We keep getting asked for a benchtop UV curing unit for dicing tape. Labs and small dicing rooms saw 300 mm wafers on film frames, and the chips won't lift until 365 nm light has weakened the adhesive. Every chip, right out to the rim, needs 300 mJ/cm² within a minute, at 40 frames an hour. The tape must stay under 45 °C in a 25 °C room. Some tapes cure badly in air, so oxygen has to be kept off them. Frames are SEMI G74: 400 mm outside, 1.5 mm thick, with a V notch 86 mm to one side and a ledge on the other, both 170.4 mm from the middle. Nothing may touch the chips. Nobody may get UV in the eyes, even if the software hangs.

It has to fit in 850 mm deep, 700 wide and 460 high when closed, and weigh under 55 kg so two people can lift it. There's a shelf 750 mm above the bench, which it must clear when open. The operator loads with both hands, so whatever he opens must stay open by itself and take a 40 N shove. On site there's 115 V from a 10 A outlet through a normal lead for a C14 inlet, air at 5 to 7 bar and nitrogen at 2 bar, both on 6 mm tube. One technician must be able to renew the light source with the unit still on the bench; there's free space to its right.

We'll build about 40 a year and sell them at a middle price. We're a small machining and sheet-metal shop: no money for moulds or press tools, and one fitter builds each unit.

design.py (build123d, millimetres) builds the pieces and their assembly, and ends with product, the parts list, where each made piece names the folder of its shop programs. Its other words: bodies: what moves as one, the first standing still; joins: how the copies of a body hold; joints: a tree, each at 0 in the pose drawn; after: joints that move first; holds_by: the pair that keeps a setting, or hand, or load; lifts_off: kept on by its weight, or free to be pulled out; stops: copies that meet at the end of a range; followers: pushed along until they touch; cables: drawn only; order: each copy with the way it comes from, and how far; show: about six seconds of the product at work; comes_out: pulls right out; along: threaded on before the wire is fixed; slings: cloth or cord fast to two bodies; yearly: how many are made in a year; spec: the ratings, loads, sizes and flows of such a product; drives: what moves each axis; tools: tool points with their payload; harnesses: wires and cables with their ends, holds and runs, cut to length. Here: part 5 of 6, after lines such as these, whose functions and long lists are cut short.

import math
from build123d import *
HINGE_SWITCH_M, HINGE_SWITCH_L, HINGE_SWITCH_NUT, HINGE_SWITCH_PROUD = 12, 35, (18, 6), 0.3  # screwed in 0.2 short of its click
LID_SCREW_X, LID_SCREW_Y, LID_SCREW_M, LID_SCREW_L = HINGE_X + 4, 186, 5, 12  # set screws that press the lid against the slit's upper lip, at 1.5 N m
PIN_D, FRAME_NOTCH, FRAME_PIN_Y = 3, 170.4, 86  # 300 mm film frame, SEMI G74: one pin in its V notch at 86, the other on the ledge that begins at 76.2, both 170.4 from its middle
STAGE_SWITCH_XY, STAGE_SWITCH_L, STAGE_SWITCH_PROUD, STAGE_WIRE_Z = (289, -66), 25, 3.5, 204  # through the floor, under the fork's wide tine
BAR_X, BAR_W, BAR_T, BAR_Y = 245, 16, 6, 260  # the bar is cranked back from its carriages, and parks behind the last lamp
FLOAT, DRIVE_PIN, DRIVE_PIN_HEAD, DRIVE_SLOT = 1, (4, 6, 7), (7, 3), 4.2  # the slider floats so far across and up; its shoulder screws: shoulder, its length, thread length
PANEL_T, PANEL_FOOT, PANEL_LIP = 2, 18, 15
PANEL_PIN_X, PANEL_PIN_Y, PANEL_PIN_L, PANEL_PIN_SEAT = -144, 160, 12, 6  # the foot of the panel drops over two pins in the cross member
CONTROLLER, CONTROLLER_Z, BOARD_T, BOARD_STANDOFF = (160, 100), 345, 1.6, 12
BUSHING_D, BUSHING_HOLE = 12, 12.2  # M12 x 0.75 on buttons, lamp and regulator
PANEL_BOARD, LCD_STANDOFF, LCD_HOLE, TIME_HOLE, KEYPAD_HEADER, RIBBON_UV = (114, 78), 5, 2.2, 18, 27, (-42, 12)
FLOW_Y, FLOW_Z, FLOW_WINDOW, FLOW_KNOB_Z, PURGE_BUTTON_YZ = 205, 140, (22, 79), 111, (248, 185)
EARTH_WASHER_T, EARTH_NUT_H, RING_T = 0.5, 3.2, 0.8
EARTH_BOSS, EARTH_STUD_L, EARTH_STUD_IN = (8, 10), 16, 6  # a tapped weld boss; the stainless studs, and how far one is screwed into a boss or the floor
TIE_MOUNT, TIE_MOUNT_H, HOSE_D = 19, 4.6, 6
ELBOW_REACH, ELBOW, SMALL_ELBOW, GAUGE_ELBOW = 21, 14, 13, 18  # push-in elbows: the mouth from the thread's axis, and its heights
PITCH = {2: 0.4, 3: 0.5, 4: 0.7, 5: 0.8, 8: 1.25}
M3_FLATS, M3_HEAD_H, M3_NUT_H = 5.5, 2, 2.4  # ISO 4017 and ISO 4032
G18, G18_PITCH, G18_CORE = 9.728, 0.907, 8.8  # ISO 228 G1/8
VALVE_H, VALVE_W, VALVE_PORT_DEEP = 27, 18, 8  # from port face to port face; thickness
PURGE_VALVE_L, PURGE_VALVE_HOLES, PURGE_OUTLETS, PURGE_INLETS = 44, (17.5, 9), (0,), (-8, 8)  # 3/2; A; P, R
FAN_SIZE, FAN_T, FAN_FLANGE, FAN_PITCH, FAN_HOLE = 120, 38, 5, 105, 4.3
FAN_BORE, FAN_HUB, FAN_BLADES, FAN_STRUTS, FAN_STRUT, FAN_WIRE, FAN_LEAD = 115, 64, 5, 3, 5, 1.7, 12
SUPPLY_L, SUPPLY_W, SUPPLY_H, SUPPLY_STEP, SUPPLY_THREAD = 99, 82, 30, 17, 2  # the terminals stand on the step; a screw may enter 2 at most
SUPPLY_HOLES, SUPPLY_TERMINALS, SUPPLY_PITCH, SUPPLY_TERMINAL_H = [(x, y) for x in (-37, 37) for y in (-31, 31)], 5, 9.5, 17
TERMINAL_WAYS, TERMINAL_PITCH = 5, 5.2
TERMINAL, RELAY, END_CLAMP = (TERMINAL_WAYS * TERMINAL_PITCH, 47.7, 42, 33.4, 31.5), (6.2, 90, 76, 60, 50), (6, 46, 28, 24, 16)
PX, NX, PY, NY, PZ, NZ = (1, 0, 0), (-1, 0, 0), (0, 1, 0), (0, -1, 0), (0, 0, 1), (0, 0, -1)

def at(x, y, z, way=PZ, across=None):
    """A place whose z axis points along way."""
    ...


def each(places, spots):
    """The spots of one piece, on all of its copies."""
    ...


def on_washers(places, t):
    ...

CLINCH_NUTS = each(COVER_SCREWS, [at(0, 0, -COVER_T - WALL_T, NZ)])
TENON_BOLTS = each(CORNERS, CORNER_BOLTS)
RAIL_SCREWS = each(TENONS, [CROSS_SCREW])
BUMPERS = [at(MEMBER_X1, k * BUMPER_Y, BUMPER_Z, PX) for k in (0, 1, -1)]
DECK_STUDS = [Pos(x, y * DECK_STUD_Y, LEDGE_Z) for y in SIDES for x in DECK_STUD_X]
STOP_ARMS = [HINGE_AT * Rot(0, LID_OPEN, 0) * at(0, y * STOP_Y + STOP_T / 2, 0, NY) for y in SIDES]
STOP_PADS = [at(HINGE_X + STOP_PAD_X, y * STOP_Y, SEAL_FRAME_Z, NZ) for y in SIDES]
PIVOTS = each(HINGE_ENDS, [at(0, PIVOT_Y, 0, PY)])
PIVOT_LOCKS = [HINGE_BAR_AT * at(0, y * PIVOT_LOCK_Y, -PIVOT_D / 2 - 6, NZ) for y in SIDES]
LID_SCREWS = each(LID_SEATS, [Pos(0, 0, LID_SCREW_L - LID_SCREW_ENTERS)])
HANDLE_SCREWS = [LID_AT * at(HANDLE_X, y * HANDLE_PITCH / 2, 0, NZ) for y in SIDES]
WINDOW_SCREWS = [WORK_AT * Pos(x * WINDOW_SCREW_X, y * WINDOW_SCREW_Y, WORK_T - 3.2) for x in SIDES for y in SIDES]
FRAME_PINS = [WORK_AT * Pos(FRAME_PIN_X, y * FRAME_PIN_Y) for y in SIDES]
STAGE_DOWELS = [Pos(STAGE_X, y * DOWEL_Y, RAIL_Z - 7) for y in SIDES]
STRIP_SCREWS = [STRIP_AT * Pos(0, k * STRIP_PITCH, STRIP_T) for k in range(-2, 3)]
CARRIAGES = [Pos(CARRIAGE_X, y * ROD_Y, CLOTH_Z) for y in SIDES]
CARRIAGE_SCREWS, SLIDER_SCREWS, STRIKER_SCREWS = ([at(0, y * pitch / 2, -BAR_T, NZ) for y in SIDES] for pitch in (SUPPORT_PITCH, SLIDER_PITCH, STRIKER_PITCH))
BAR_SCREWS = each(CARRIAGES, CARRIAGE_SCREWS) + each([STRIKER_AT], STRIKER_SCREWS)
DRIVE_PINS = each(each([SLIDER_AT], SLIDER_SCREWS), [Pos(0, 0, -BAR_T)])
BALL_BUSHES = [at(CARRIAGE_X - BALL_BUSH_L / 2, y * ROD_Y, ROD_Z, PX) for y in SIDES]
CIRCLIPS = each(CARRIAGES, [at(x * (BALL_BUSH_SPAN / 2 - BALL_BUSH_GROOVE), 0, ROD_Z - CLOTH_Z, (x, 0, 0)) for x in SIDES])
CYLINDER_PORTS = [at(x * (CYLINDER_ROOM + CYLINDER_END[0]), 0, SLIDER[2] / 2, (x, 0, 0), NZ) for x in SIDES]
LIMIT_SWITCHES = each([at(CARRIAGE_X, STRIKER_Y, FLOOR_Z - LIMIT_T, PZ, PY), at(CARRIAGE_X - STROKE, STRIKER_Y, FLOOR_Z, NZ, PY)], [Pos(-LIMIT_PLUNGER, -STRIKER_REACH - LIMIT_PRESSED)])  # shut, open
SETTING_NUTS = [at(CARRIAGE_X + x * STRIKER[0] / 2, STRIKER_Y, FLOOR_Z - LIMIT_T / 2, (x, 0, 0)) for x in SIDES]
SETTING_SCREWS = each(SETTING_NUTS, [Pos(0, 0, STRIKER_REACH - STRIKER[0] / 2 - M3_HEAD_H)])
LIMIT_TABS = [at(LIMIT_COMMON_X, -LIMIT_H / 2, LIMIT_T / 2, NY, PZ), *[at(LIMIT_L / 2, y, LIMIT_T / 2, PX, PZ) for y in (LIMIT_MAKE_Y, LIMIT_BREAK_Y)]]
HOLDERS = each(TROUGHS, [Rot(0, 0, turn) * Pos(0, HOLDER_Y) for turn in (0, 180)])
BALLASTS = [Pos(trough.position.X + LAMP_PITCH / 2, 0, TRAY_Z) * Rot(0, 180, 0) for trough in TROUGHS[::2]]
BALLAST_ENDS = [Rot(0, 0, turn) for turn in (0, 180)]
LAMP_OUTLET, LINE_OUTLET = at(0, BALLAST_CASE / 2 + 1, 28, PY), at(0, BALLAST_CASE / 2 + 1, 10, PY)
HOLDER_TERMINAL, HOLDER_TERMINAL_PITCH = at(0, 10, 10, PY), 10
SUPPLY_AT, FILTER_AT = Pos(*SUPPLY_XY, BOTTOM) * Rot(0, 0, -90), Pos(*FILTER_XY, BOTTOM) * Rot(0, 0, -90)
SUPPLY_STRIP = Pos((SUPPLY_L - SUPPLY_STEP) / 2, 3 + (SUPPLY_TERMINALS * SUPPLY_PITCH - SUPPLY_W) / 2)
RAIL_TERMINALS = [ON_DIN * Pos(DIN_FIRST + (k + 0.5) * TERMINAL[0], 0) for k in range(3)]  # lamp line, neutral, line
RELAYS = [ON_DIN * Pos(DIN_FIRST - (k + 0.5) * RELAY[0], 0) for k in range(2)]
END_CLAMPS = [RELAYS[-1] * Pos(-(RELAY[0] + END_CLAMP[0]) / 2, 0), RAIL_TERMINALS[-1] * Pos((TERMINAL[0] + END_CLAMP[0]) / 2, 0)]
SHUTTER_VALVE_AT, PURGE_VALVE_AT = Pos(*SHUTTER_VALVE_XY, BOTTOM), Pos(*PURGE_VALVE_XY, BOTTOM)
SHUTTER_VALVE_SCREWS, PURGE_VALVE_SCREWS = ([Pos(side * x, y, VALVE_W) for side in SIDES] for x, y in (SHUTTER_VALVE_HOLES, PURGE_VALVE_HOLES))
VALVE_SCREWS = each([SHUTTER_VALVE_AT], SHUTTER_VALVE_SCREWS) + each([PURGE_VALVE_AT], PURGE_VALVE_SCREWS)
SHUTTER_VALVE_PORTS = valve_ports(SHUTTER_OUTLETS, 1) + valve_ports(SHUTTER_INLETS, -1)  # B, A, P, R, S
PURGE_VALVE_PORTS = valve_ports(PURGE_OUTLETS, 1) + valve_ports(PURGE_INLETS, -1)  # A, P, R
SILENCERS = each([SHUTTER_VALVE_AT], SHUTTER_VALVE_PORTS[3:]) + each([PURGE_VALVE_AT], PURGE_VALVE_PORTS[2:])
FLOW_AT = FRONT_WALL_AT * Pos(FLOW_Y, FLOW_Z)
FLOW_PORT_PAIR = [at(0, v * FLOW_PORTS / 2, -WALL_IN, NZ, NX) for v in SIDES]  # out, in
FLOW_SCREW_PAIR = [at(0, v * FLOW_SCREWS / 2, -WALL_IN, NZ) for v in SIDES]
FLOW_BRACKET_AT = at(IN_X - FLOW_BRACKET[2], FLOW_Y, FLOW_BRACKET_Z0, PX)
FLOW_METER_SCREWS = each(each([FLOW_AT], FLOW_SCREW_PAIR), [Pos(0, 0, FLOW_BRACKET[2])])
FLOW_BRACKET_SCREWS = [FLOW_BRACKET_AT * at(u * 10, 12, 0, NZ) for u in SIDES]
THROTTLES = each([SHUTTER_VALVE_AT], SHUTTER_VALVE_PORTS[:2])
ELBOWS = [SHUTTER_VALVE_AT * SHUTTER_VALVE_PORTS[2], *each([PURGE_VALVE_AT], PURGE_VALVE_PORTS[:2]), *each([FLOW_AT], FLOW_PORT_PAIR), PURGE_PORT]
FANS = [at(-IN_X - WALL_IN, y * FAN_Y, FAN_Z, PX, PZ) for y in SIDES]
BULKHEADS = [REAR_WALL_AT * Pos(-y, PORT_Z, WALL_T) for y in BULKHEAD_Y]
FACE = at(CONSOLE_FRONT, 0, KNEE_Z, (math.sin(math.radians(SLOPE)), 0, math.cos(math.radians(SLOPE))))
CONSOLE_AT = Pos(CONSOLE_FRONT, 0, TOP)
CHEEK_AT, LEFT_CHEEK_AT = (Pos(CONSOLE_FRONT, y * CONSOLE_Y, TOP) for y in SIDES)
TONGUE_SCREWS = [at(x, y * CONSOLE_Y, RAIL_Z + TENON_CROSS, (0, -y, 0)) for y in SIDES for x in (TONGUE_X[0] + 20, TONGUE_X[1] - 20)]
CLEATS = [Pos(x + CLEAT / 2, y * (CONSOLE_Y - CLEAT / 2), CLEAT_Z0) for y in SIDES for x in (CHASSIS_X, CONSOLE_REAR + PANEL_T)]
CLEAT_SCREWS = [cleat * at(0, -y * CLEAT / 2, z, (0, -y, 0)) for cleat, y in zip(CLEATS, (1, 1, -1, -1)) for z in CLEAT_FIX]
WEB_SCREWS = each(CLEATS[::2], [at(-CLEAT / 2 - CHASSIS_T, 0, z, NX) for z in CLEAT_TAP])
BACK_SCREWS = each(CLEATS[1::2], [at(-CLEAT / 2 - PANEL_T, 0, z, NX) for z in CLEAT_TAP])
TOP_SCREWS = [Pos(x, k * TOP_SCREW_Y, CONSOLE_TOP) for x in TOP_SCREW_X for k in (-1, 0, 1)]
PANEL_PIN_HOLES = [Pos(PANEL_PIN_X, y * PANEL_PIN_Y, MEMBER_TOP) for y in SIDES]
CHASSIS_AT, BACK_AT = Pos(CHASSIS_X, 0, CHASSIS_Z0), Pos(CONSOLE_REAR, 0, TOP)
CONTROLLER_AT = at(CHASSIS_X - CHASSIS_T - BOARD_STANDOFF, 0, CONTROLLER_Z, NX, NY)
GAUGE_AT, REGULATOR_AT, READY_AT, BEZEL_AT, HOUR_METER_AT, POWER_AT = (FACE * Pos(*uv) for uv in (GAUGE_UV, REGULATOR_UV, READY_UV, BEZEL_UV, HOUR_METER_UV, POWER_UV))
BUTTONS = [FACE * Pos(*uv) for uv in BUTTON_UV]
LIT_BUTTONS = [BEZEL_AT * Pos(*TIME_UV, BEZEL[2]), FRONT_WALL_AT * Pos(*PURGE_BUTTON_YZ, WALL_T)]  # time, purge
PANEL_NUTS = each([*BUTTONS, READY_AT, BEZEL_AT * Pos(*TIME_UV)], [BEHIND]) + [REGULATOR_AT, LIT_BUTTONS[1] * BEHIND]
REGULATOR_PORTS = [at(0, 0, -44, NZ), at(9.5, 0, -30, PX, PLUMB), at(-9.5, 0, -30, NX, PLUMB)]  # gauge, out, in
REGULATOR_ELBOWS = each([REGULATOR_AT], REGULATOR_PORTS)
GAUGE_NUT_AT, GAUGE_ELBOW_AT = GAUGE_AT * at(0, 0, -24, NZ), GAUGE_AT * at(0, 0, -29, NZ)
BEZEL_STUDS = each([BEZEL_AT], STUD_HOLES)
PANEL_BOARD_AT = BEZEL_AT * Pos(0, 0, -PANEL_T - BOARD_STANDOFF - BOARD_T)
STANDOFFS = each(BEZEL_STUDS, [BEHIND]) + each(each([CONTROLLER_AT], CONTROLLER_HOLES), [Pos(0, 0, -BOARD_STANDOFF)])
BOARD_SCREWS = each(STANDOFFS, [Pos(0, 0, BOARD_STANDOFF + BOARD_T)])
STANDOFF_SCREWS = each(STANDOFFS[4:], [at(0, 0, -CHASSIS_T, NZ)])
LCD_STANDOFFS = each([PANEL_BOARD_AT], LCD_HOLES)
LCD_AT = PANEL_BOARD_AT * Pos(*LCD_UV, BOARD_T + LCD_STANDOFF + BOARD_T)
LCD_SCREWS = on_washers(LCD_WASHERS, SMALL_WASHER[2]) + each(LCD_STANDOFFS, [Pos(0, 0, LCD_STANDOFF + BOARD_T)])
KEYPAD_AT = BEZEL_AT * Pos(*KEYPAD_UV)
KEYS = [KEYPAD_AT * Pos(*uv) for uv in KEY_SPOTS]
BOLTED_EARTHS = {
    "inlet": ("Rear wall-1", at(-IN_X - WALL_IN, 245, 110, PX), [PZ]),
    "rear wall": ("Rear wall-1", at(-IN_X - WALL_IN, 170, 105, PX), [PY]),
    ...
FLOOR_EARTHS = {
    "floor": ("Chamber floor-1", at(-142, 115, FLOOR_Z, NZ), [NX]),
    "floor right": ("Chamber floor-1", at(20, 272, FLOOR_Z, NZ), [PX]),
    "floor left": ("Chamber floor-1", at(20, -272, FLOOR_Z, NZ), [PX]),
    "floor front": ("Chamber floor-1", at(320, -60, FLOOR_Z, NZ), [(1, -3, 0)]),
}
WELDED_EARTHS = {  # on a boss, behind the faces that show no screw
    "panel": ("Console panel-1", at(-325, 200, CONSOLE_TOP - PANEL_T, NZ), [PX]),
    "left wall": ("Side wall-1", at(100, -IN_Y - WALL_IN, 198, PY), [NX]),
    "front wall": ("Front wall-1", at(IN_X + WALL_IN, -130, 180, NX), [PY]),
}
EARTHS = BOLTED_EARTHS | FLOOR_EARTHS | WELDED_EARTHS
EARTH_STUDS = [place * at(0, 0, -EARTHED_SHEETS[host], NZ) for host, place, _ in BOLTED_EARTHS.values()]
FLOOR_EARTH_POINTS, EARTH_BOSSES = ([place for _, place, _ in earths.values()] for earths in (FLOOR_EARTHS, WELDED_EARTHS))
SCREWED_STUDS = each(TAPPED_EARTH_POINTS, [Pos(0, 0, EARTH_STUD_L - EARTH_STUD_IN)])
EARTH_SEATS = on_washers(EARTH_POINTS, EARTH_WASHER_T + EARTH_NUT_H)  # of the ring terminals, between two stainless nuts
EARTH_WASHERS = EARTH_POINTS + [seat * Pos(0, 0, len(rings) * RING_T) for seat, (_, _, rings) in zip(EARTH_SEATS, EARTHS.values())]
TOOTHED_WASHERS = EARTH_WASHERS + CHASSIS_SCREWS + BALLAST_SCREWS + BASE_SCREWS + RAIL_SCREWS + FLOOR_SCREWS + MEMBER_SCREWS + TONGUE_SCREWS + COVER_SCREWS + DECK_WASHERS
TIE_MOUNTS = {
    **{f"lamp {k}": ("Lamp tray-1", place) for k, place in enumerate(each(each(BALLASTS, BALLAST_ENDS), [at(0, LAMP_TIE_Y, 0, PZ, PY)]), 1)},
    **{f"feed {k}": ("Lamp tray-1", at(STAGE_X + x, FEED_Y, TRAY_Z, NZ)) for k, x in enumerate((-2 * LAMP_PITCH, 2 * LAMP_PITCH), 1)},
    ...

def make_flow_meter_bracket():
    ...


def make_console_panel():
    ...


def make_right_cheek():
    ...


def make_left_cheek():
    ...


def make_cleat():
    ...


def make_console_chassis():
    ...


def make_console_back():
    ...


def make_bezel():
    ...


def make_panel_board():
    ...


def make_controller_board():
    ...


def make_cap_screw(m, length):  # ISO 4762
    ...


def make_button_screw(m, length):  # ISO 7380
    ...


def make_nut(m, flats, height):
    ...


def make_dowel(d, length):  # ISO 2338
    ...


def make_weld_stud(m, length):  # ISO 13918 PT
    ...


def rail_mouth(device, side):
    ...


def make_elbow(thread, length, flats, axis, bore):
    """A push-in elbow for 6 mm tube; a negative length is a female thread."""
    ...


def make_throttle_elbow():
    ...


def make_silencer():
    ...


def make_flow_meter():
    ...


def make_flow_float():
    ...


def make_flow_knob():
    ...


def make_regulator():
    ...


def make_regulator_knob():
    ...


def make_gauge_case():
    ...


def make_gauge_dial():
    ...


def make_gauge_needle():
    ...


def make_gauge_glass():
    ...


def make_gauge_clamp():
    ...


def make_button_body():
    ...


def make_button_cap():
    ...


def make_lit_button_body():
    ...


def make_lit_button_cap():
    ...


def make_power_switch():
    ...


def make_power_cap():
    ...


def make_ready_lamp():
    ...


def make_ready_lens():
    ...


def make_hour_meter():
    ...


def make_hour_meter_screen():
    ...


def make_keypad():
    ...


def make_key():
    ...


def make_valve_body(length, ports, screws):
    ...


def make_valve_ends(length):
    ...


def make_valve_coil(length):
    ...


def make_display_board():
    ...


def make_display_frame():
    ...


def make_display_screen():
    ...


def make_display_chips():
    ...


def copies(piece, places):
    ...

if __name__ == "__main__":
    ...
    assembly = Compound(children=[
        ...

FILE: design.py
        PURGE_VALVE_AT * make_valve_body(PURGE_VALVE_L, PURGE_VALVE_PORTS, PURGE_VALVE_SCREWS),  # Purge valve-1
        PURGE_VALVE_AT * make_valve_ends(PURGE_VALVE_L),  # Purge valve ends-1
        PURGE_VALVE_AT * make_valve_coil(PURGE_VALVE_L),  # Purge valve coil-1
        *copies(make_cap_screw(3, 22), VALVE_SCREWS),  # Valve screw
        *copies(make_silencer(), SILENCERS),  # Silencer
        *copies(make_elbow(G18, 6, 13, ELBOW, 4.2), ELBOWS),  # Push-in elbow
        *copies(make_throttle_elbow(), THROTTLES),  # Throttle elbow
        FLOW_AT * make_flow_meter(),  # Flow meter-1
        FLOW_AT * Pos(0, -12, -8) * make_flow_float(),  # Flow meter float-1
        FLOW_AT * Pos(0, FLOW_KNOB_Z - FLOW_Z) * make_flow_knob(),  # Flow meter knob-1
        FLOW_BRACKET_AT * make_flow_meter_bracket(),  # Flow meter bracket-1
        *copies(make_button_screw(4, 10), FLOW_METER_SCREWS + FLOW_BRACKET_SCREWS),  # Flow meter screw
        CONSOLE_AT * make_console_panel(),  # Console panel-1
        CHEEK_AT * make_right_cheek(),  # Right cheek-1
        LEFT_CHEEK_AT * make_left_cheek(),  # Left cheek-1
        *copies(make_cap_screw(4, 16), on_washers(TONGUE_SCREWS, EARTH_WASHER_T)),  # Cheek screw
        *copies(make_cleat(), CLEATS),  # Cleat
        *copies(make_cap_screw(4, 20), CLEAT_SCREWS),  # Cleat screw
        CHASSIS_AT * make_console_chassis(),  # Console chassis-1
        BACK_AT * make_console_back(),  # Console back-1
        *copies(make_button_screw(4, 10), WEB_SCREWS + BACK_SCREWS),  # Console screw
        *copies(make_button_screw(3, 8), TOP_SCREWS),  # Panel screw
        *copies(make_dowel(PIN_D, PANEL_PIN_L), each(PANEL_PIN_HOLES, [Pos(0, 0, -PANEL_PIN_SEAT)])),  # Panel pin
        BEZEL_AT * make_bezel(),  # Bezel-1
        *copies(make_weld_stud(3, 6), BEZEL_STUDS),  # Weld stud
        *copies(make_nut(3, M3_FLATS, BOARD_STANDOFF), STANDOFFS),  # Standoff
        *copies(make_button_screw(3, 6), BOARD_SCREWS + STANDOFF_SCREWS),  # Board screw
        PANEL_BOARD_AT * make_panel_board(),  # Panel board-1
        CONTROLLER_AT * make_controller_board(),  # Controller board-1
        LCD_AT * make_display_board(),  # Display board-1
        LCD_AT * make_display_frame(),  # Display frame-1
        LCD_AT * make_display_screen(),  # Display screen-1
        LCD_AT * make_display_chips(),  # Display chips-1
        *copies(make_nut(2, 4, LCD_STANDOFF), LCD_STANDOFFS),  # Display standoff
        *copies(make_cap_screw(2, 4), LCD_SCREWS),  # Display screw
        KEYPAD_AT * make_keypad(),  # Keypad-1
        *copies(make_key(), KEYS),  # Key
        *copies(make_button_body(), BUTTONS),  # Push button
        *copies(make_button_cap(), BUTTONS),  # Push button cap
        *copies(make_lit_button_body(), LIT_BUTTONS),  # Square button
        *copies(make_lit_button_cap(), LIT_BUTTONS),  # Square button cap
        POWER_AT * make_power_switch(),  # Power switch-1
        POWER_AT * make_power_cap(),  # Power switch cap-1
        READY_AT * make_ready_lamp(),  # Ready lamp-1
        READY_AT * make_ready_lens(),  # Ready lens-1
        *copies(make_nut(BUSHING_D, 14, 2.5), PANEL_NUTS),  # Panel nut
        HOUR_METER_AT * make_hour_meter(),  # Hour meter-1
        HOUR_METER_AT * make_hour_meter_screen(),  # Hour meter screen-1
        REGULATOR_AT * make_regulator(),  # Regulator-1
        REGULATOR_AT * make_regulator_knob(),  # Regulator knob-1
        *copies(make_elbow(5, 4, 8, SMALL_ELBOW, 2.5), REGULATOR_ELBOWS),  # Regulator elbow
        GAUGE_AT * make_gauge_case(),  # Gauge case-1
        GAUGE_AT * make_gauge_dial(),  # Gauge dial-1
        GAUGE_AT * make_gauge_needle(),  # Gauge needle-1
        GAUGE_AT * make_gauge_glass(),  # Gauge glass-1
        GAUGE_AT * make_gauge_clamp(),  # Gauge clamp-1
        GAUGE_NUT_AT * make_nut(G18, 14, 3),  # Gauge nut-1
        GAUGE_ELBOW_AT * make_elbow(G18, -7, 14, GAUGE_ELBOW, 4.2),  # Gauge elbow-1
    ])


def made(name, material, finish, **more):
    return {name: {"folder": name.lower().replace(" ", "_"), "material": material, "finish": finish, **more}}


def standard(size, *names):
    return {name: {"bought": size, "finish": "stainless steel"} for name in names}


def unit(sold_as, *parts, **more):
    """A bought unit; each part is (name, material, finish, grams), and more belongs to the first."""
    return {name: {"bought": sold_as, "material": material, "finish": finish, "grams": grams, **({} if k else more)} for k, (name, material, finish, grams) in enumerate(parts)}


def point(place, z=0):
    return [round(v, 3) for v in (place * Pos(0, 0, z)).position]


def way(place, sign=1):
    return [round(sign * v, 6) for v in Plane(place).z_dir]


def thread(male, d, pitch, z0, z1, places=(Location(),)):
    return [{"male": male, "d": d, "pitch": pitch, "from": point(p, z0), "to": point(p, z1)} for p in places]


def named(name, *numbers):
    return [f"{name}-{k}" for k in numbers]


def every(name, places):
    return named(name, *range(1, len(places) + 1))


def put(names, side=None, travel=40, **more):
    return {"put": [names] if isinstance(names, str) else names, **({"from": list(side), "travel": travel} if side else {}), **more}


def fit(name, places, numbers=None, travel=15):
    """Steps that bring screws, nuts or fittings in along their own axes."""
    ways = {}
    for k in numbers or range(1, len(places) + 1):
        ways.setdefault(tuple(way(places[k - 1])), []).append(f"{name}-{k}")
    return [put(names, side, travel) for side, names in ways.items()]


def corner_steps(k):
    def tenon(n):
        return [put(f"Tenon-{n}", way(TENON_BOLTS[n - 1])), *fit("Tenon screw", TENON_BOLTS, [n], 30)]

    n = 5 * (k - 1)
    return {"group": f"corner {k}", "steps": [
        put(f"Corner cap-{k}"), *tenon(n + 1), *tenon(n + 2), *tenon(n + 3), put(f"Post-{k}", NZ), *locked_steps("Rail screw", RAIL_SCREWS, [n + 3]),
        put(f"Post plug-{k}", NZ, 50), *tenon(n + 4), *tenon(n + 5)]}


def end_frame_steps(k, wall, first, second):
    side = PY if k == 1 else NY
    return [corner_steps(first), corner_steps(second), {"group": f"end frame {k}", "steps": [
        put(f"@corner {first}"), put([f"End rail-{k}", f"End sill-{k}"], side), put(wall, side, 560), put(f"@corner {second}", side),
        *locked_steps("Rail screw", RAIL_SCREWS, END_RAIL_SCREWS[k - 1])]}]


def washers_at(places):
    return [TOOTHED_WASHERS.index(place) + 1 for place in places]


def locked_steps(name, places, numbers=None, travel=15, path=None):
    """Steps that fit screws or nuts on toothed washers, along their axes or by a path."""
    numbers = numbers or range(1, len(places) + 1)
    washers = washers_at(places[k - 1] for k in numbers)
    if path:
        return [put(named("Toothed washer", *washers), path=path), put(named(name, *numbers), path=path)]
    return [*fit("Toothed washer", TOOTHED_WASHERS, washers, travel), *fit(name, places, numbers, travel)]


def earth_stud_steps(host):
    """Steps that give one piece its earth studs, each with its first nut."""
    welded, screwed, bolted, studs = ([k for k, (on, _, _) in enumerate(earths.values(), 1) if on == host] for earths in (WELDED_EARTHS, FLOOR_EARTHS | WELDED_EARTHS, BOLTED_EARTHS, EARTHS))
    return [*(welded and fit("Earth boss", EARTH_BOSSES, welded)), *(screwed and fit("Panel earth stud", SCREWED_STUDS, screwed)), *(bolted and fit("Earth stud", EARTH_STUDS, bolted, 20)),
            *locked_steps("Earth nut", EARTH_WASHERS, studs)]


def ring_nut_steps(*names, **more):
    """Steps that screw the ring terminals down on the named studs."""
    return locked_steps("Earth nut", EARTH_WASHERS, [len(EARTHS) + list(EARTHS).index(name) + 1 for name in names], **more)


def pressed(name, place, travel):
    return {"name": name, "type": "slide", "on": "frame", "moves": name, "at": point(place), "axis": way(place, -1), "range": [0, travel]}


def mounts(host):
    """Steps that stick the tie mounts to one piece."""
    return fit("Tie mount", [place for _, place in TIE_MOUNTS.values()], [k for k, (on, _) in enumerate(TIE_MOUNTS.values(), 1) if on == host], 30)


def with_studs(host, *more):
    """The group of one piece and its earth studs."""
    return {"group": host, "steps": [put(host), *more, *earth_stud_steps(host)]}


def along(place):
    return way(place * at(0, 0, 0, PX))


def end(copy, by, place, **more):
    return {"on": copy, "by": by, "at": point(place), "out": way(place), "row": along(place), **more}


def face(u, v, depth):
    return point(FACE * Pos(u, v, -depth))


def ties(bundles, **more):
    """Holds at the named mounts, for bundles of these diameters."""
    return {name: {"tie": f"Tie mount-{k}", "at": point(place, TIE_MOUNT_H + bundles[name] / 2), "along": along(place), **more} for k, (name, (_, place)) in enumerate(TIE_MOUNTS.items(), 1) if name in bundles}


def elbow_end(name, places, k, axis, **more):
    return end(f"{name}-{k}", "fitting", places[k - 1] * at(ELBOW_REACH, 0, axis, PX), **more)


def bulkhead_end(k):
    return end(f"Bulkhead union-{k}", "fitting", BULKHEADS[k - 1] * at(0, 0, -28, NZ))


def block_end(k, side, *ways):
    def mouth(n):
        return RAIL_TERMINALS[k - 1] * rail_mouth(TERMINAL, side) * Pos((n - (TERMINAL_WAYS + 1) / 2) * TERMINAL_PITCH, 0)

    return end(f"Rail terminal-{k}", "ferrule", mouth(sum(ways) / len(ways)), pins={str(n): point(mouth(n)) for n in ways})


def relay_end(k, side):
    return end(f"Lamp relay-{k}", "ferrule", RELAYS[k - 1] * rail_mouth(RELAY, side) * Rot(0, 0, 90), pitch=4)


def supply_end(middle):
    """Neighbouring screw terminals, of L, N, PE, -V and +V, round the given one."""
    y = (middle - (SUPPLY_TERMINALS + 1) / 2) * SUPPLY_PITCH
    return end("Power supply-1", "fork M3", SUPPLY_AT * SUPPLY_STRIP * at(0, y, SUPPLY_TERMINAL_H, PX), pitch=SUPPLY_PITCH)


def header(ref, **more):
    return {"board": "Controller board-1", "ref": ref, **more}


def limit_ends(k, name):
    return {f"{name} {tab}": end(f"Limit switch-{k}", "spade 4.8", LIMIT_SWITCHES[k - 1] * place * Pos(0, 0, 1), row=PZ) for tab, place in zip(("common", "contact"), LIMIT_TABS)}


def tag_end(copy, place, depth):
    return end(copy, "solder", place * at(0, 0, -depth, NZ), pitch=6)


def earth_end(name, ring=0, **more):
    k, studs = list(EARTHS).index(name), every("Earth stud", EARTH_STUDS) + every("Panel earth stud", SCREWED_STUDS)
    return end(studs[k], "ring M4", at(*point(EARTH_SEATS[k], ring * RING_T), EARTHS[name][2][ring], way(EARTH_SEATS[k])), **more)


def earth_link(name, after, first, second, *via):
    return {"name": name, "after": after, "ends": {"a": first, "b": second}, "runs": [["a", *via, "b"]], "wires": [["PE", "a.1", "b.1", EARTH]]}


def hose(name, colour, after, first, second, *via):
    return {"name": name, "after": after, "ends": {"a": first, "b": second}, "holds": ties({stop: HOSE_D for stop in via if isinstance(stop, str)}), "runs": [["a", *via, "b"]],
            "cables": [{"kind": f"PU hose 6x4 {colour}", "d": HOSE_D, "from": "a", "to": "b"}]}


def lamp_leads(k):
    """From one end of a ballast to the two holders over it."""
    place, first = each(BALLASTS, BALLAST_ENDS)[k - 1], 2 * k - 2 + k % 2
    holders = {"a": first, "b": first + 2}
    return {"name": f"Lamp leads {k}", "after": "Holder screw-1",
            "ends": {"ballast": end(f"Ballast-{(k + 1) // 2}", "lead", place * LAMP_OUTLET, pitch=3),
                     **{key: end(f"Lamp holder-{n}", "spring", HOLDERS[n - 1] * HOLDER_TERMINAL, pitch=HOLDER_TERMINAL_PITCH) for key, n in holders.items()}},
            "holds": ties({f"lamp {k}": 6.8}),
            "runs": [["ballast", 131, f"lamp {k}"], *[[f"lamp {k}", 110, point(HOLDERS[n - 1] * Pos(0, 22, -14)), point(HOLDERS[n - 1] * Pos(0, 38, -2)), key] for key, n in holders.items()]],
            "wires": [[f"F{n}.{pin}", f"ballast.{2 * pair + pin}", f"{key}.{pin}", f"AWG18 600 V {colour}", 0.4] for pair, ((key, n), colour) in enumerate(zip(holders.items(), ("red", "blue"))) for pin in (1, 2)]}


def fan_leads(k, *via):
    lead = FANS[k - 1] * at(0, -FAN_SIZE / 2 - FAN_LEAD, FAN_WIRE / 2, NY)
    return {"name": f"Fan {k}", "after": "@base",
            "ends": {"fan": end(f"Fan leads-{k}", "lead", lead, pitch=FAN_WIRE), "neutral": block_end(2, 1, k), "line": block_end(3, 1, k)},
            "holds": ties({stop: 3.8 for stop in via if isinstance(stop, str)}), "runs": [["fan", *via, "neutral"], [*via[-3:], "line"]],
            "wires": [["L2", f"line.{k}", "fan.1", "AWG22 black", 0.25], ["N2", f"neutral.{k}", "fan.2", "AWG22 white", 0.25]]}


LINE, NEUTRAL, SWITCHED, EARTH = (f"AWG18 600 V {colour}" for colour in ("black", "white", "red", "green-yellow"))
END_RAIL_SCREWS = [[2, 5, 16, 19], [6, 9, 12, 15]]
SIDE_RAIL_SCREWS = [[1, 4, 17, 20], [7, 10, 11, 14]]
OUT, INWARD = way(FACE), way(FACE, -1)
PROFILE, PLATE, SHEET = "aluminium 6063-T6", "aluminium 6061-T6", "aluminium 5052-H32"
ANODISED, BLACK, BLUE, PALE, WHITE = "aluminium", "#18181a paint", "#073a78 paint", "#d2d5d0 paint", "#e2e4e0 paint"
PRESSED = {
    "start": ("Push button cap-1", BUTTONS[0], 1.5), "reset": ("Push button cap-2", BUTTONS[1], 1.5), "stand-by": ("Push button cap-3", BUTTONS[2], 1.5),
    "time": ("Square button cap-1", LIT_BUTTONS[0], 1.5), "purge": ("Square button cap-2", LIT_BUTTONS[1], 1.5), "power": ("Power switch cap-1", POWER_AT, 2),
    **{f"key {k}": (f"Key-{k}", key, 1) for k, key in enumerate(KEYS, 1)},
}

product = {
    "name": "UV curing unit for dicing tape",
    "yearly": 40,
    "pieces": {
        **made("Corner cap", PLATE, BLACK),
        **made("Post", PROFILE, ANODISED),
        **made("Post plug", PROFILE, ANODISED),
        **made("Tenon", PROFILE, ANODISED),
        **made("End rail", PROFILE, ANODISED),
        **made("Side rail", PROFILE, ANODISED),
        **made("End sill", PROFILE, ANODISED),
        **made("Side sill", PROFILE, ANODISED),
        **made("Side wall", SHEET, PALE),
        **made("Service wall", SHEET, PALE),
        **made("Service cover", SHEET, PALE),
        **made("Front wall", SHEET, PALE),
        **made("Rear wall", SHEET, PALE),
        **made("Base plate", SHEET, ANODISED),
        **made("Chamber floor", PLATE, ANODISED),
        **made("Cross member", PLATE, ANODISED),
        **made("Pillar", PLATE, ANODISED),
        **made("Seal frame", SHEET, BLACK),
        **made("Deck", SHEET, BLUE),
        **made("Side seal", "foam", "black foam"),
        **made("Front seal", "foam", "black foam"),
        **made("Switch block", PLATE, ANODISED),
        **made("Nut plate", SHEET, ANODISED),
        **made("Switch pin", "stainless steel 303", "stainless steel"),
        **made("Hinge bar", PLATE, ANODISED),
        **made("Stop arm", "aluminium 7075-T6", "black anodised aluminium"),
        **made("Stop pad", "rubber PU", "black rubber"),
        **made("Hinge stub", PLATE, ANODISED),
        **made("Hinge block", PLATE, ANODISED),
        **made("Lid", PLATE, "#c4c4be paint"),
        **made("Handle plate", PLATE, "nickel"),
        **made("Handle", PLATE, "chrome"),
        **made("Work plate", PLATE, ANODISED),
        **made("Window clamp", PLATE, ANODISED),
        **made("Window", "quartz glass", "clear"),
        **made("Window gasket", "foam", "dark grey foam"),  # closed-cell silicone sponge
        **made("Upper gasket", "foam", "dark grey foam"),  # closed-cell silicone sponge
        **made("Curtain", "fabric", "#18181a fabric"),  # glass cloth coated with black, carbon-filled PTFE, etched on one side for bonding
        **made("Draw bar", PLATE, ANODISED),
        **made("Clamp strip", SHEET, ANODISED),
        **made("Carriage", PLATE, ANODISED),
        **made("Striker", "acetal (POM)", "white plastic"),
        **made("Rod support", PLATE, ANODISED),
        **made("Roller support", PLATE, ANODISED),
        **made("Roller tube", PLATE, ANODISED),
        **made("Roller pin", "stainless steel 303", "stainless steel"),
        **made("Curtain guide", PLATE, ANODISED),
        **made("Light shade", PLATE, ANODISED),
        **made("Front shade", PLATE, ANODISED),
        **made("Shade felt", "felt", "black felt"),
        **made("Lamp tray", SHEET, ANODISED),
        **made("Drawer handle", PLATE, ANODISED),
        **made("Tray runner", PLATE, ANODISED),
        **made("Reflector", "aluminium 1050-H14", "polished aluminium"),
        **made("Light baffle", SHEET, BLACK),
        **made("Intake hood", SHEET, BLACK),
        **made("Flow meter bracket", SHEET, BLACK),
        **made("Console panel", SHEET, BLUE),
        **made("Right cheek", PLATE, WHITE),
        **made("Left cheek", PLATE, WHITE),
        **made("Cleat", PLATE, ANODISED),
        **made("Console chassis", SHEET, ANODISED),
        **made("Console back", SHEET, BLUE),
        **made("Bezel", PLATE, WHITE),
        **made("Panel board", "FR4", "green"),
        **made("Controller board", "FR4", "green"),
        **standard("ISO4762 M5x25", "Tenon screw"),
        **standard("ISO4762 M4x16", "Floor screw", "Cheek screw"),
        **standard("ISO4762 M4x20", "Cross member screw", "Cleat screw"),
        **standard("ISO4762 M4x30", "Support screw"),
        **standard("ISO4762 M4x45", "Stub screw"),
        **standard("ISO4762 M3x8", "Window screw"),
        **standard("ISO4762 M3x16", "Limit switch screw"),
        **standard("ISO4762 M3x22", "Valve screw"),
        **standard("ISO4762 M3x25", "Switch block screw"),
        **standard("ISO4762 M2x4", "Display screw"),
        **standard("ISO4762 M2x20", "Lid switch screw"),
        **standard("ISO7380 M4x6", "Chassis screw", "Ballast screw", "Cover screw", "Tray screw"),
        **standard("ISO7380 M4x10", "Base screw", "Console screw", "Flow meter screw", "Runner screw"),
        **standard("ISO7380 M4x12", "Rail screw", "Handle screw", "Leg screw", "Drawer screw"),
        **standard("ISO7380 M4x14", "Fan screw"),
        **standard("ISO7380 M4x16", "Earth stud"),
        **standard("ISO7380 M3x4", "Reflector screw"),
        **standard("ISO7380 M3x6", "Holder screw", "Supply screw", "Board screw"),
        **standard("ISO7380 M3x8", "Panel screw"),
        "Window ring": {"bought": "ORING 312x1.5", "material": "silicone"},
        **standard("ISO10642 M4x16", "Seal frame screw"),
        **standard("ISO10642 M4x20", "Pillar screw"),
        **standard("ISO10642 M3x8", "Strip screw"),
        **standard("ISO10642 M3x10", "Inlet screw"),
        **standard("ISO10642 M3x12", "Draw bar screw"),
        **standard("ISO10642 M3x16", "Shade screw"),
        **standard("ISO4026 M3x6", "Pivot set screw"),
        **standard("ISO4026 M4x6", "Arbor set screw"),
        **standard("ISO4026 M4x16", "Panel earth stud"),
        **standard("ISO7089 M2", "Small washer"),
        **standard("ISO7089 M3", "Supply washer"),
        **standard("ISO4032 M4", "Earth nut", "Deck nut"),
        **standard("ISO4032 M3", "Inlet nut", "Setting nut"),
        **standard("ISO10511 M4", "Fan nut"),
        **standard("ISO4035 M12x1", "Jam nut"),
        **standard("CLINCH M4", "Clinch nut"),
        **standard("ISO4017 M3x10", "Setting screw"),
        **standard("ISO2338 5x12", "Stage dowel"),
        **standard("ISO2338 3x10", "Frame pin"),
        **standard("ISO2338 3x12", "Panel pin"),
        **standard("ISO2338 3x20", "Key pin"),
        **standard("BEARING 698", "Roller bearing inner", "Roller bearing outer"),
        **unit("hardened dowel pin 4 m6 x 24, martensitic stainless, ISO 8734", ("Pivot pin", "hardened stainless steel 420", "ground steel", 2.3)),
        **unit("set screw with cone point ISO 4027 M5 x 12, A2", ("Lid screw", "stainless steel", "stainless steel", 1.3), threads=thread(True, LID_SCREW_M, PITCH[LID_SCREW_M], 0, -10)),
        **unit("shoulder screw 4 x 6, M3, 12.9", ("Shoulder screw", "alloy steel 12.9", "blackened steel", 1.7), threads=thread(True, 3, 0.5, 0, -DRIVE_PIN[2])),
        **unit("telescopic ball bearing slide 35 x 9.6 x 508, travel 533, 35 kg a pair, with out-stop, release catch and hold-in",
               ("Slide fixed rail", "mild steel", "zinc steel", 235), ("Slide middle rail", "mild steel", "zinc steel", 190), ("Slide drawer rail", "mild steel", "zinc steel", 115)),
        **unit("flanged sleeve grommet for a 6 mm hole, bore 3.6, 11 long", ("Wire grommet", "silicone", "black rubber", 0.3)),
        **unit("ribbed equipment foot 50 x 46, stud M8 x 12, 60 kg", ("Foot", "pa6 with steel stud and rubber pad", "black plastic", 75), threads=thread(True, 8, 1.25, 0, -12)),
        **unit("self-adhesive dome bumper 9 x 3.5", ("Bumper", "rubber PU", "white plastic", 0.2)),
        **unit("flanged plain bush 4 x 5.5 x 6, flange 9.5, plastic", ("Pivot bush", "filled pa6 with solid lubricant", "dark grey plastic", 0.15)),
        **unit("linear ball bush 10 x 19 x 55, long, 588 N", ("Ball bush", "bearing steel", "ground steel", 62)),
        **unit("shaft circlip DIN 471 19 x 1.2", ("Circlip", "spring steel", "blackened steel", 1.3), flexible=True),
        **unit("hardened and ground shaft 10 h6 x 414", ("Guide rod", "hardened shaft steel", "ground steel", 255)),
        **unit("rodless air cylinder, magnetically coupled, bore 10, stroke 330, 47 N at 6 bar", ("Cylinder body", "aluminium and stainless steel", "stainless steel", 190), threads=thread(False, 5, 0.8, 0, -6, CYLINDER_PORTS)),
        **unit("rodless air cylinder, magnetically coupled, bore 10, stroke 330, 47 N at 6 bar", ("Cylinder slider", "aluminium", "aluminium", 60), threads=thread(False, 3, 0.5, -BAR_T, -15, SLIDER_SCREWS)),
        **unit("roller blind spring motor for 19 bore, 0.07 N m, 12 turns, arbor with hexagon socket 4", ("Spring cartridge", "acetal and spring steel", "black plastic", 70), ("Cartridge arbor", "steel", "zinc steel", 85)),
        **unit("snap-action microswitch V3, plunger, 10 A 250 V, tabs 4.8", ("Limit switch", "pbt", "black plastic", 6.1), ("Limit switch plunger", "pbt", "red plastic", 0.1)),
        **unit("subminiature long-stroke microswitch, 1 N, 2.3 overtravel, 1 A 30 V", ("Lid switch", "pbt", "black plastic", 2), ("Lid switch plunger", "pbt", "red plastic", 0.05)),
        **unit("single-hole plunger switch M12 x 1, 1 NC with positive opening, 4 N, 1 A 30 V", ("Hinge switch", "brass", "nickel", 22), ("Hinge switch plunger", "acetal (POM)", "white plastic", 0.1),
               threads=thread(True, HINGE_SWITCH_M, 1, 0, HINGE_SWITCH_L)),
        **unit("single-hole plunger switch M12 x 1, short, 1 NO, 4 N, 1 A 30 V", ("Stage switch", "brass", "nickel", 16), ("Stage switch plunger", "acetal (POM)", "white plastic", 0.1),
               threads=thread(True, HINGE_SWITCH_M, 1, 0, STAGE_SWITCH_L)),
        **unit("UV-A fluorescent lamp T8 x 437, G13, 365 nm, 15 W", ("UV lamp", "glass", "#d8d4ff plastic, lit", 64), ("Lamp cap", "aluminium and brass", "aluminium", 3)),
        **unit("twist-lock lamp holder G13, lamp axis 18, 2 A 250 V", ("Lamp holder", "pc", "white plastic", 9)),
        **unit("trigger-start ballast 115 V 0.65 A for 2 x 15 W, with thermal cut-out", ("Ballast", "steel and copper", "black paint", 950)),

        **unit("enclosed power supply 24 V 50 W, 2.2 A, 99 x 82 x 30", ("Power supply", "aluminium", "aluminium", 230), ("Terminal cover", "pc", "clear", 1.5),
               threads=thread(False, 3, 0.5, 0, SUPPLY_THREAD, [Pos(*xy) for xy in SUPPLY_HOLES])),
        **unit("chassis mains line filter 250 V 10 A, tabs 6.3", ("Line filter", "steel", "nickel", 45), ("Filter potting", "pbt", "black plastic", 70), ("Filter terminal", "brass", "nickel", 3)),
        **unit("top-hat rail EN 60715 35 x 7.5 x 120", ("Mounting rail", "steel", "zinc steel", 42)),
        **unit("rail distribution terminal block, 10 ways of 2.5 mm2, 24 A", ("Rail terminal", "PA6-GF30 V0", "light grey plastic", 38)),
        **unit("snap-on end clamp for top-hat rail 35, 6 wide", ("End clamp", "pa6", "dark grey plastic", 5)),
        **unit("toothed lock washer DIN 6798 A 4.3", ("Toothed washer", "stainless steel", "stainless steel", 0.1)),
        **unit("self-adhesive cable tie mount 19 x 19, UV-stable", ("Tie mount", "pa6", "black plastic", 0.8)),
        **unit("interface relay 24 V 6 A", ("Lamp relay", "PA6-GF30 V0", "light grey plastic", 29.3)),
        **unit("IEC appliance inlet with switch and fuse, C14, 10 A, screwed, prewired", ("Mains inlet", "pa6", "black plastic", 28), ("Mains rocker", "pc", "red plastic", 1.5)),
        **unit("axial fan 120 x 120 x 38 with shaded-pole motor, 115 V 20 W, 185 m3/h", ("Fan frame", "die-cast aluminium", "black paint", 341), ("Fan rotor", "steel hub with pa6 blades", "dark grey plastic", 209), ("Fan leads", "copper wire in pvc", "black plastic", 0.3)),
        **unit("push-in bulkhead union for 6 mm tube, M14 x 1, 10 bar", ("Bulkhead union", "brass", "nickel", 30), threads=thread(True, 14, 1, 0, -24)),
        **unit("bulkhead lock nut M14 x 1, 17 across flats", ("Bulkhead nut", "brass", "nickel", 3.2), threads=thread(False, 14, 1, 0, 4)),
        **unit("pneumatic solenoid valve 5/2, G1/8, 24 V DC", ("Shutter valve", "aluminium", "aluminium", 58), ("Shutter valve ends", "pa6", "black plastic", 8), ("Shutter valve coil", "pa6 over copper", "black plastic", 55),
               threads=thread(False, G18, G18_PITCH, 0, -VALVE_PORT_DEEP, SHUTTER_VALVE_PORTS)),
        **unit("pneumatic solenoid valve 3/2, G1/8, 24 V DC, closed at rest", ("Purge valve", "aluminium", "aluminium", 43), ("Purge valve ends", "pa6", "black plastic", 8), ("Purge valve coil", "pa6 over copper", "black plastic", 55),
               threads=thread(False, G18, G18_PITCH, 0, -VALVE_PORT_DEEP, PURGE_VALVE_PORTS)),
        **unit("sintered bronze exhaust silencer G1/8", ("Silencer", "bronze", "brass", 8), threads=thread(True, G18, G18_PITCH, 0, -6)),
        **unit("push-in elbow G1/8 for 6 mm tube, 10 bar", ("Push-in elbow", "brass and pbt", "black plastic", 13), threads=thread(True, G18, G18_PITCH, 0, -6)),
        **unit("push-in elbow M5 for 6 mm tube, 10 bar", ("Regulator elbow", "brass and pbt", "black plastic", 6.7), threads=thread(True, 5, 0.8, 0, -4)),
        **unit("push-in elbow M5 for 6 mm tube, 10 bar", ("Cylinder elbow", "brass and pbt", "black plastic", 6.7), threads=thread(True, 5, 0.8, 0, -4)),
        **unit("push-in elbow G1/8 for 6 mm tube with one-way throttle, for valve ports, 10 bar", ("Throttle elbow", "brass and pbt", "black plastic", 18), threads=thread(True, G18, G18_PITCH, 0, -6)),
        **unit("push-in elbow G1/8 female for 6 mm tube, 10 bar", ("Gauge elbow", "brass and pbt", "black plastic", 16), threads=thread(False, G18, G18_PITCH, 0, 7)),
        **unit("acrylic variable-area flow meter with needle valve, 10 to 95 l/min, G1/8", ("Flow meter", "acrylic", "clear", 110), ("Flow meter float", "stainless steel", "stainless steel", 2), ("Flow meter knob", "abs and brass", "black plastic", 8),
               threads=thread(False, G18, G18_PITCH, 0, -8, FLOW_PORT_PAIR) + thread(False, 4, 0.7, 0, -8, FLOW_SCREW_PAIR)),
        **unit("aluminium weld stud ISO 13918 PT M3 x 6", ("Weld stud", "aluminium 5052-H32", "aluminium", 0.15), threads=thread(True, 3, 0.5, -0.8, -6)),
        **unit("aluminium weld boss 8 x 10, tapped M4, for capacitor discharge", ("Earth boss", "aluminium 5052-H32", "aluminium", 1.1), threads=thread(False, 4, 0.7, EARTH_BOSS[1], 3)),
        **unit("aluminium weld stud ISO 13918 PT M4 x 12", ("Deck stud", "aluminium 5052-H32", "aluminium", 0.4), threads=thread(True, 4, 0.7, -1, -12)),
        **unit("brass standoff M3 x 12, tapped through, 5.5 across flats", ("Standoff", "brass", "brass", 2.1), threads=thread(False, 3, 0.5, 0, 6) + thread(False, 3, 0.5, 12, 6)),
        **unit("brass standoff M2 x 5, tapped through, 4 across flats", ("Display standoff", "brass", "brass", 0.5), threads=thread(False, 2, 0.4, 0, 2.5) + thread(False, 2, 0.4, 5, 2.5)),
        **unit("character or graphic LCD module 1601, 16 x 1, 80 x 36, 5 V", ("Display board", "glass-filled epoxy board", "green", 8.8), ("Display frame", "mild steel", "black", 8.5),
               ("Display screen", "glass and acrylic light guide", "#2c6a58 plastic", 15.2), ("Display chips", "epoxy", "black", 0.9)),
        **unit("board-mount keypad 5 x 2, 12.7 pitch, 24 V 10 mA", ("Keypad", "abs", "black plastic", 16), ("Key", "abs", "white plastic", 0.5)),
        **unit("round momentary push button, M12 x 0.75, 1 A 125 V", ("Push button", "pa6", "black plastic", 4), ("Push button cap", "abs", "#0f9a48 plastic", 0.6), threads=thread(True, BUSHING_D, 0.75, 0, -16)),
        **unit("rectangular push button 18 x 14, M12 x 0.75, 1 A 125 V", ("Square button", "pa6", "black plastic", 5), ("Square button cap", "pc", "#0a8fd0 plastic", 0.9), threads=thread(True, BUSHING_D, 0.75, 0, -20)),
        **unit("latching two-pole push switch with neon, snap-in, 16 A 250 V", ("Power switch", "pa6", "black plastic", 16), ("Power switch cap", "pc", "#d8600c plastic", 3)),
        **unit("panel indicator LED 24 V 20 mA, M12 x 0.75", ("Ready lamp", "pa6", "black plastic", 3), ("Ready lens", "pc", "#6a0c12 plastic", 0.3), threads=thread(True, BUSHING_D, 0.75, 0, -16)),
        **unit("panel nut M12 x 0.75, 14 across flats", ("Panel nut", "brass", "nickel", 1.2), threads=thread(False, BUSHING_D, 0.75, 0, 2.5)),
        **unit("LCD hour meter 48 x 24, snap-in, 115 V 0.5 W", ("Hour meter", "abs", "black plastic", 28), ("Hour meter screen", "glass", "#8c8f7a plastic", 0.4)),
        **unit("miniature panel pressure regulator 0 to 7 bar, M5 ports", ("Regulator", "brass", "nickel", 95), ("Regulator knob", "steel", "nickel", 5),
               threads=thread(True, BUSHING_D, 0.75, -PANEL_T, 5) + thread(False, 5, 0.8, 0, -5, REGULATOR_PORTS)),
        **unit("panel pressure gauge 40, rear G1/8, 0 to 10 bar", ("Gauge case", "stainless steel and brass", "chrome", 60), ("Gauge dial", "aluminium", "white paint", 2), ("Gauge needle", "aluminium", "black paint", 0.1), ("Gauge glass", "acrylic", "clear", 2),
               threads=thread(True, G18, G18_PITCH, -22, -35)),
        **unit("U-clamp for a 40 mm panel gauge", ("Gauge clamp", "steel", "zinc steel", 15)),
        **unit("lock nut G1/8, 14 across flats", ("Gauge nut", "brass", "brass", 2.4), threads=thread(False, G18, G18_PITCH, 0, 3)),
    },
    "bodies": {
        "frame": ["Chamber floor-1"],
        "lid": ["Lid-1", "Hinge bar-1", "Handle plate-1", "Handle-1", *every("Lid screw", LID_SCREWS), *every("Handle screw", HANDLE_SCREWS), *every("Pivot pin", PIVOTS), *every("Pivot set screw", PIVOT_LOCKS), *every("Stop arm", STOP_ARMS)],
        "stage": ["Work plate-1", "Window clamp-1", "Window-1", "Window ring-1", "Window gasket-1", "Upper gasket-1", *every("Window screw", WINDOW_SCREWS), *every("Frame pin", FRAME_PINS)],
        "shutter": ["Draw bar-1", "Clamp strip-1", "Striker-1", "Cylinder slider-1", *every("Strip screw", STRIP_SCREWS), *every("Draw bar screw", BAR_SCREWS), *every("Shoulder screw", DRIVE_PINS),
                    *every("Carriage", CARRIAGES), *every("Ball bush", BALL_BUSHES), *every("Circlip", CIRCLIPS), *every("Setting screw", SETTING_SCREWS), *every("Setting nut", SETTING_NUTS)],
        "roller": ["Roller tube-1", "Spring cartridge-1", "Roller bearing outer-1"],
        "right fan": ["Fan rotor-1"],
        "left fan": ["Fan rotor-2"],
        "lid switch": ["Switch pin-1", "Lid switch plunger-1"],
        "hinge switch": ["Hinge switch plunger-1"],
        "stage switch": ["Stage switch plunger-1"],
        "shut switch": ["Limit switch plunger-1"],
        "open switch": ["Limit switch plunger-2"],
        "pressure knob": ["Regulator knob-1"],
        "flow knob": ["Flow meter knob-1"],
        "mains rocker": ["Mains rocker-1"],
        **{name: [copy] for name, (copy, _, _) in PRESSED.items()},
    },
    "joins": [
        *[[stud, "Deck-1", "weld"] for stud in every("Deck stud", DECK_STUDS)],  # by capacitor discharge
        *[[f"Tie mount-{k}", host, "glue"] for k, (host, _) in enumerate(TIE_MOUNTS.values(), 1)],
        *[[seal, "Seal frame-1", "glue"] for seal in ("Side seal-1", "Side seal-2", "Front seal-1")],
        *[[bumper, "Cross member-1", "glue"] for bumper in every("Bumper", BUMPERS)],
        ["Shade felt-1", "Light shade-1", "glue"],
        ["Shade felt-2", "Front shade-1", "glue"],
        *[[pad, "Seal frame-1", "glue"] for pad in every("Stop pad", STOP_PADS)],
        ["Wire grommet-1", "Chamber floor-1", "press"],
        *[[nut, "Service wall-1", "press"] for nut in every("Clinch nut", CLINCH_NUTS)],
        *[[pin, "Cross member-1", "press"] for pin in every("Panel pin", PANEL_PIN_HOLES)],
        *[[f"Pivot bush-{k}", f"Hinge stub-{k}", "press"] for k in (1, 2)],
        *[[pin, "Work plate-1", "press"] for pin in every("Frame pin", FRAME_PINS)],
        *[[pin, "Chamber floor-1", "press"] for pin in [*every("Stage dowel", STAGE_DOWELS), "Key pin-1"]],
        *[[clip, f"Ball bush-{k // 2 + 1}", "snap"] for k, clip in enumerate(every("Circlip", CIRCLIPS))],
        ["Spring cartridge-1", "Roller tube-1", "press"],
        ["Curtain-1", "Roller tube-1", "glue"],
        ["Roller bearing outer-1", "Roller tube-1", "press"],
        ["Roller bearing inner-1", "Roller pin-1", "press"],
        *[[device, "Mounting rail-1", "snap"] for device in every("Rail terminal", RAIL_TERMINALS) + every("Lamp relay", RELAYS) + every("End clamp", END_CLAMPS)],
        *[[stud, "Bezel-1", "weld"] for stud in every("Weld stud", BEZEL_STUDS)],  # by capacitor discharge
        *[[f"Earth boss-{k}", host, "weld"] for k, (host, _, _) in enumerate(WELDED_EARTHS.values(), 1)],  # by capacitor discharge
        ["Gauge glass-1", "Gauge case-1", "press"],
        ["Gauge dial-1", "Gauge case-1", "press"],
        ["Gauge needle-1", "Gauge dial-1", "press"],
        ["Ready lens-1", "Ready lamp-1", "press"],
        ["Keypad-1", "Panel board-1", "solder"],
        ["Power switch-1", "Console panel-1", "snap"],
        ["Hour meter-1", "Console panel-1", "snap"],
    ],
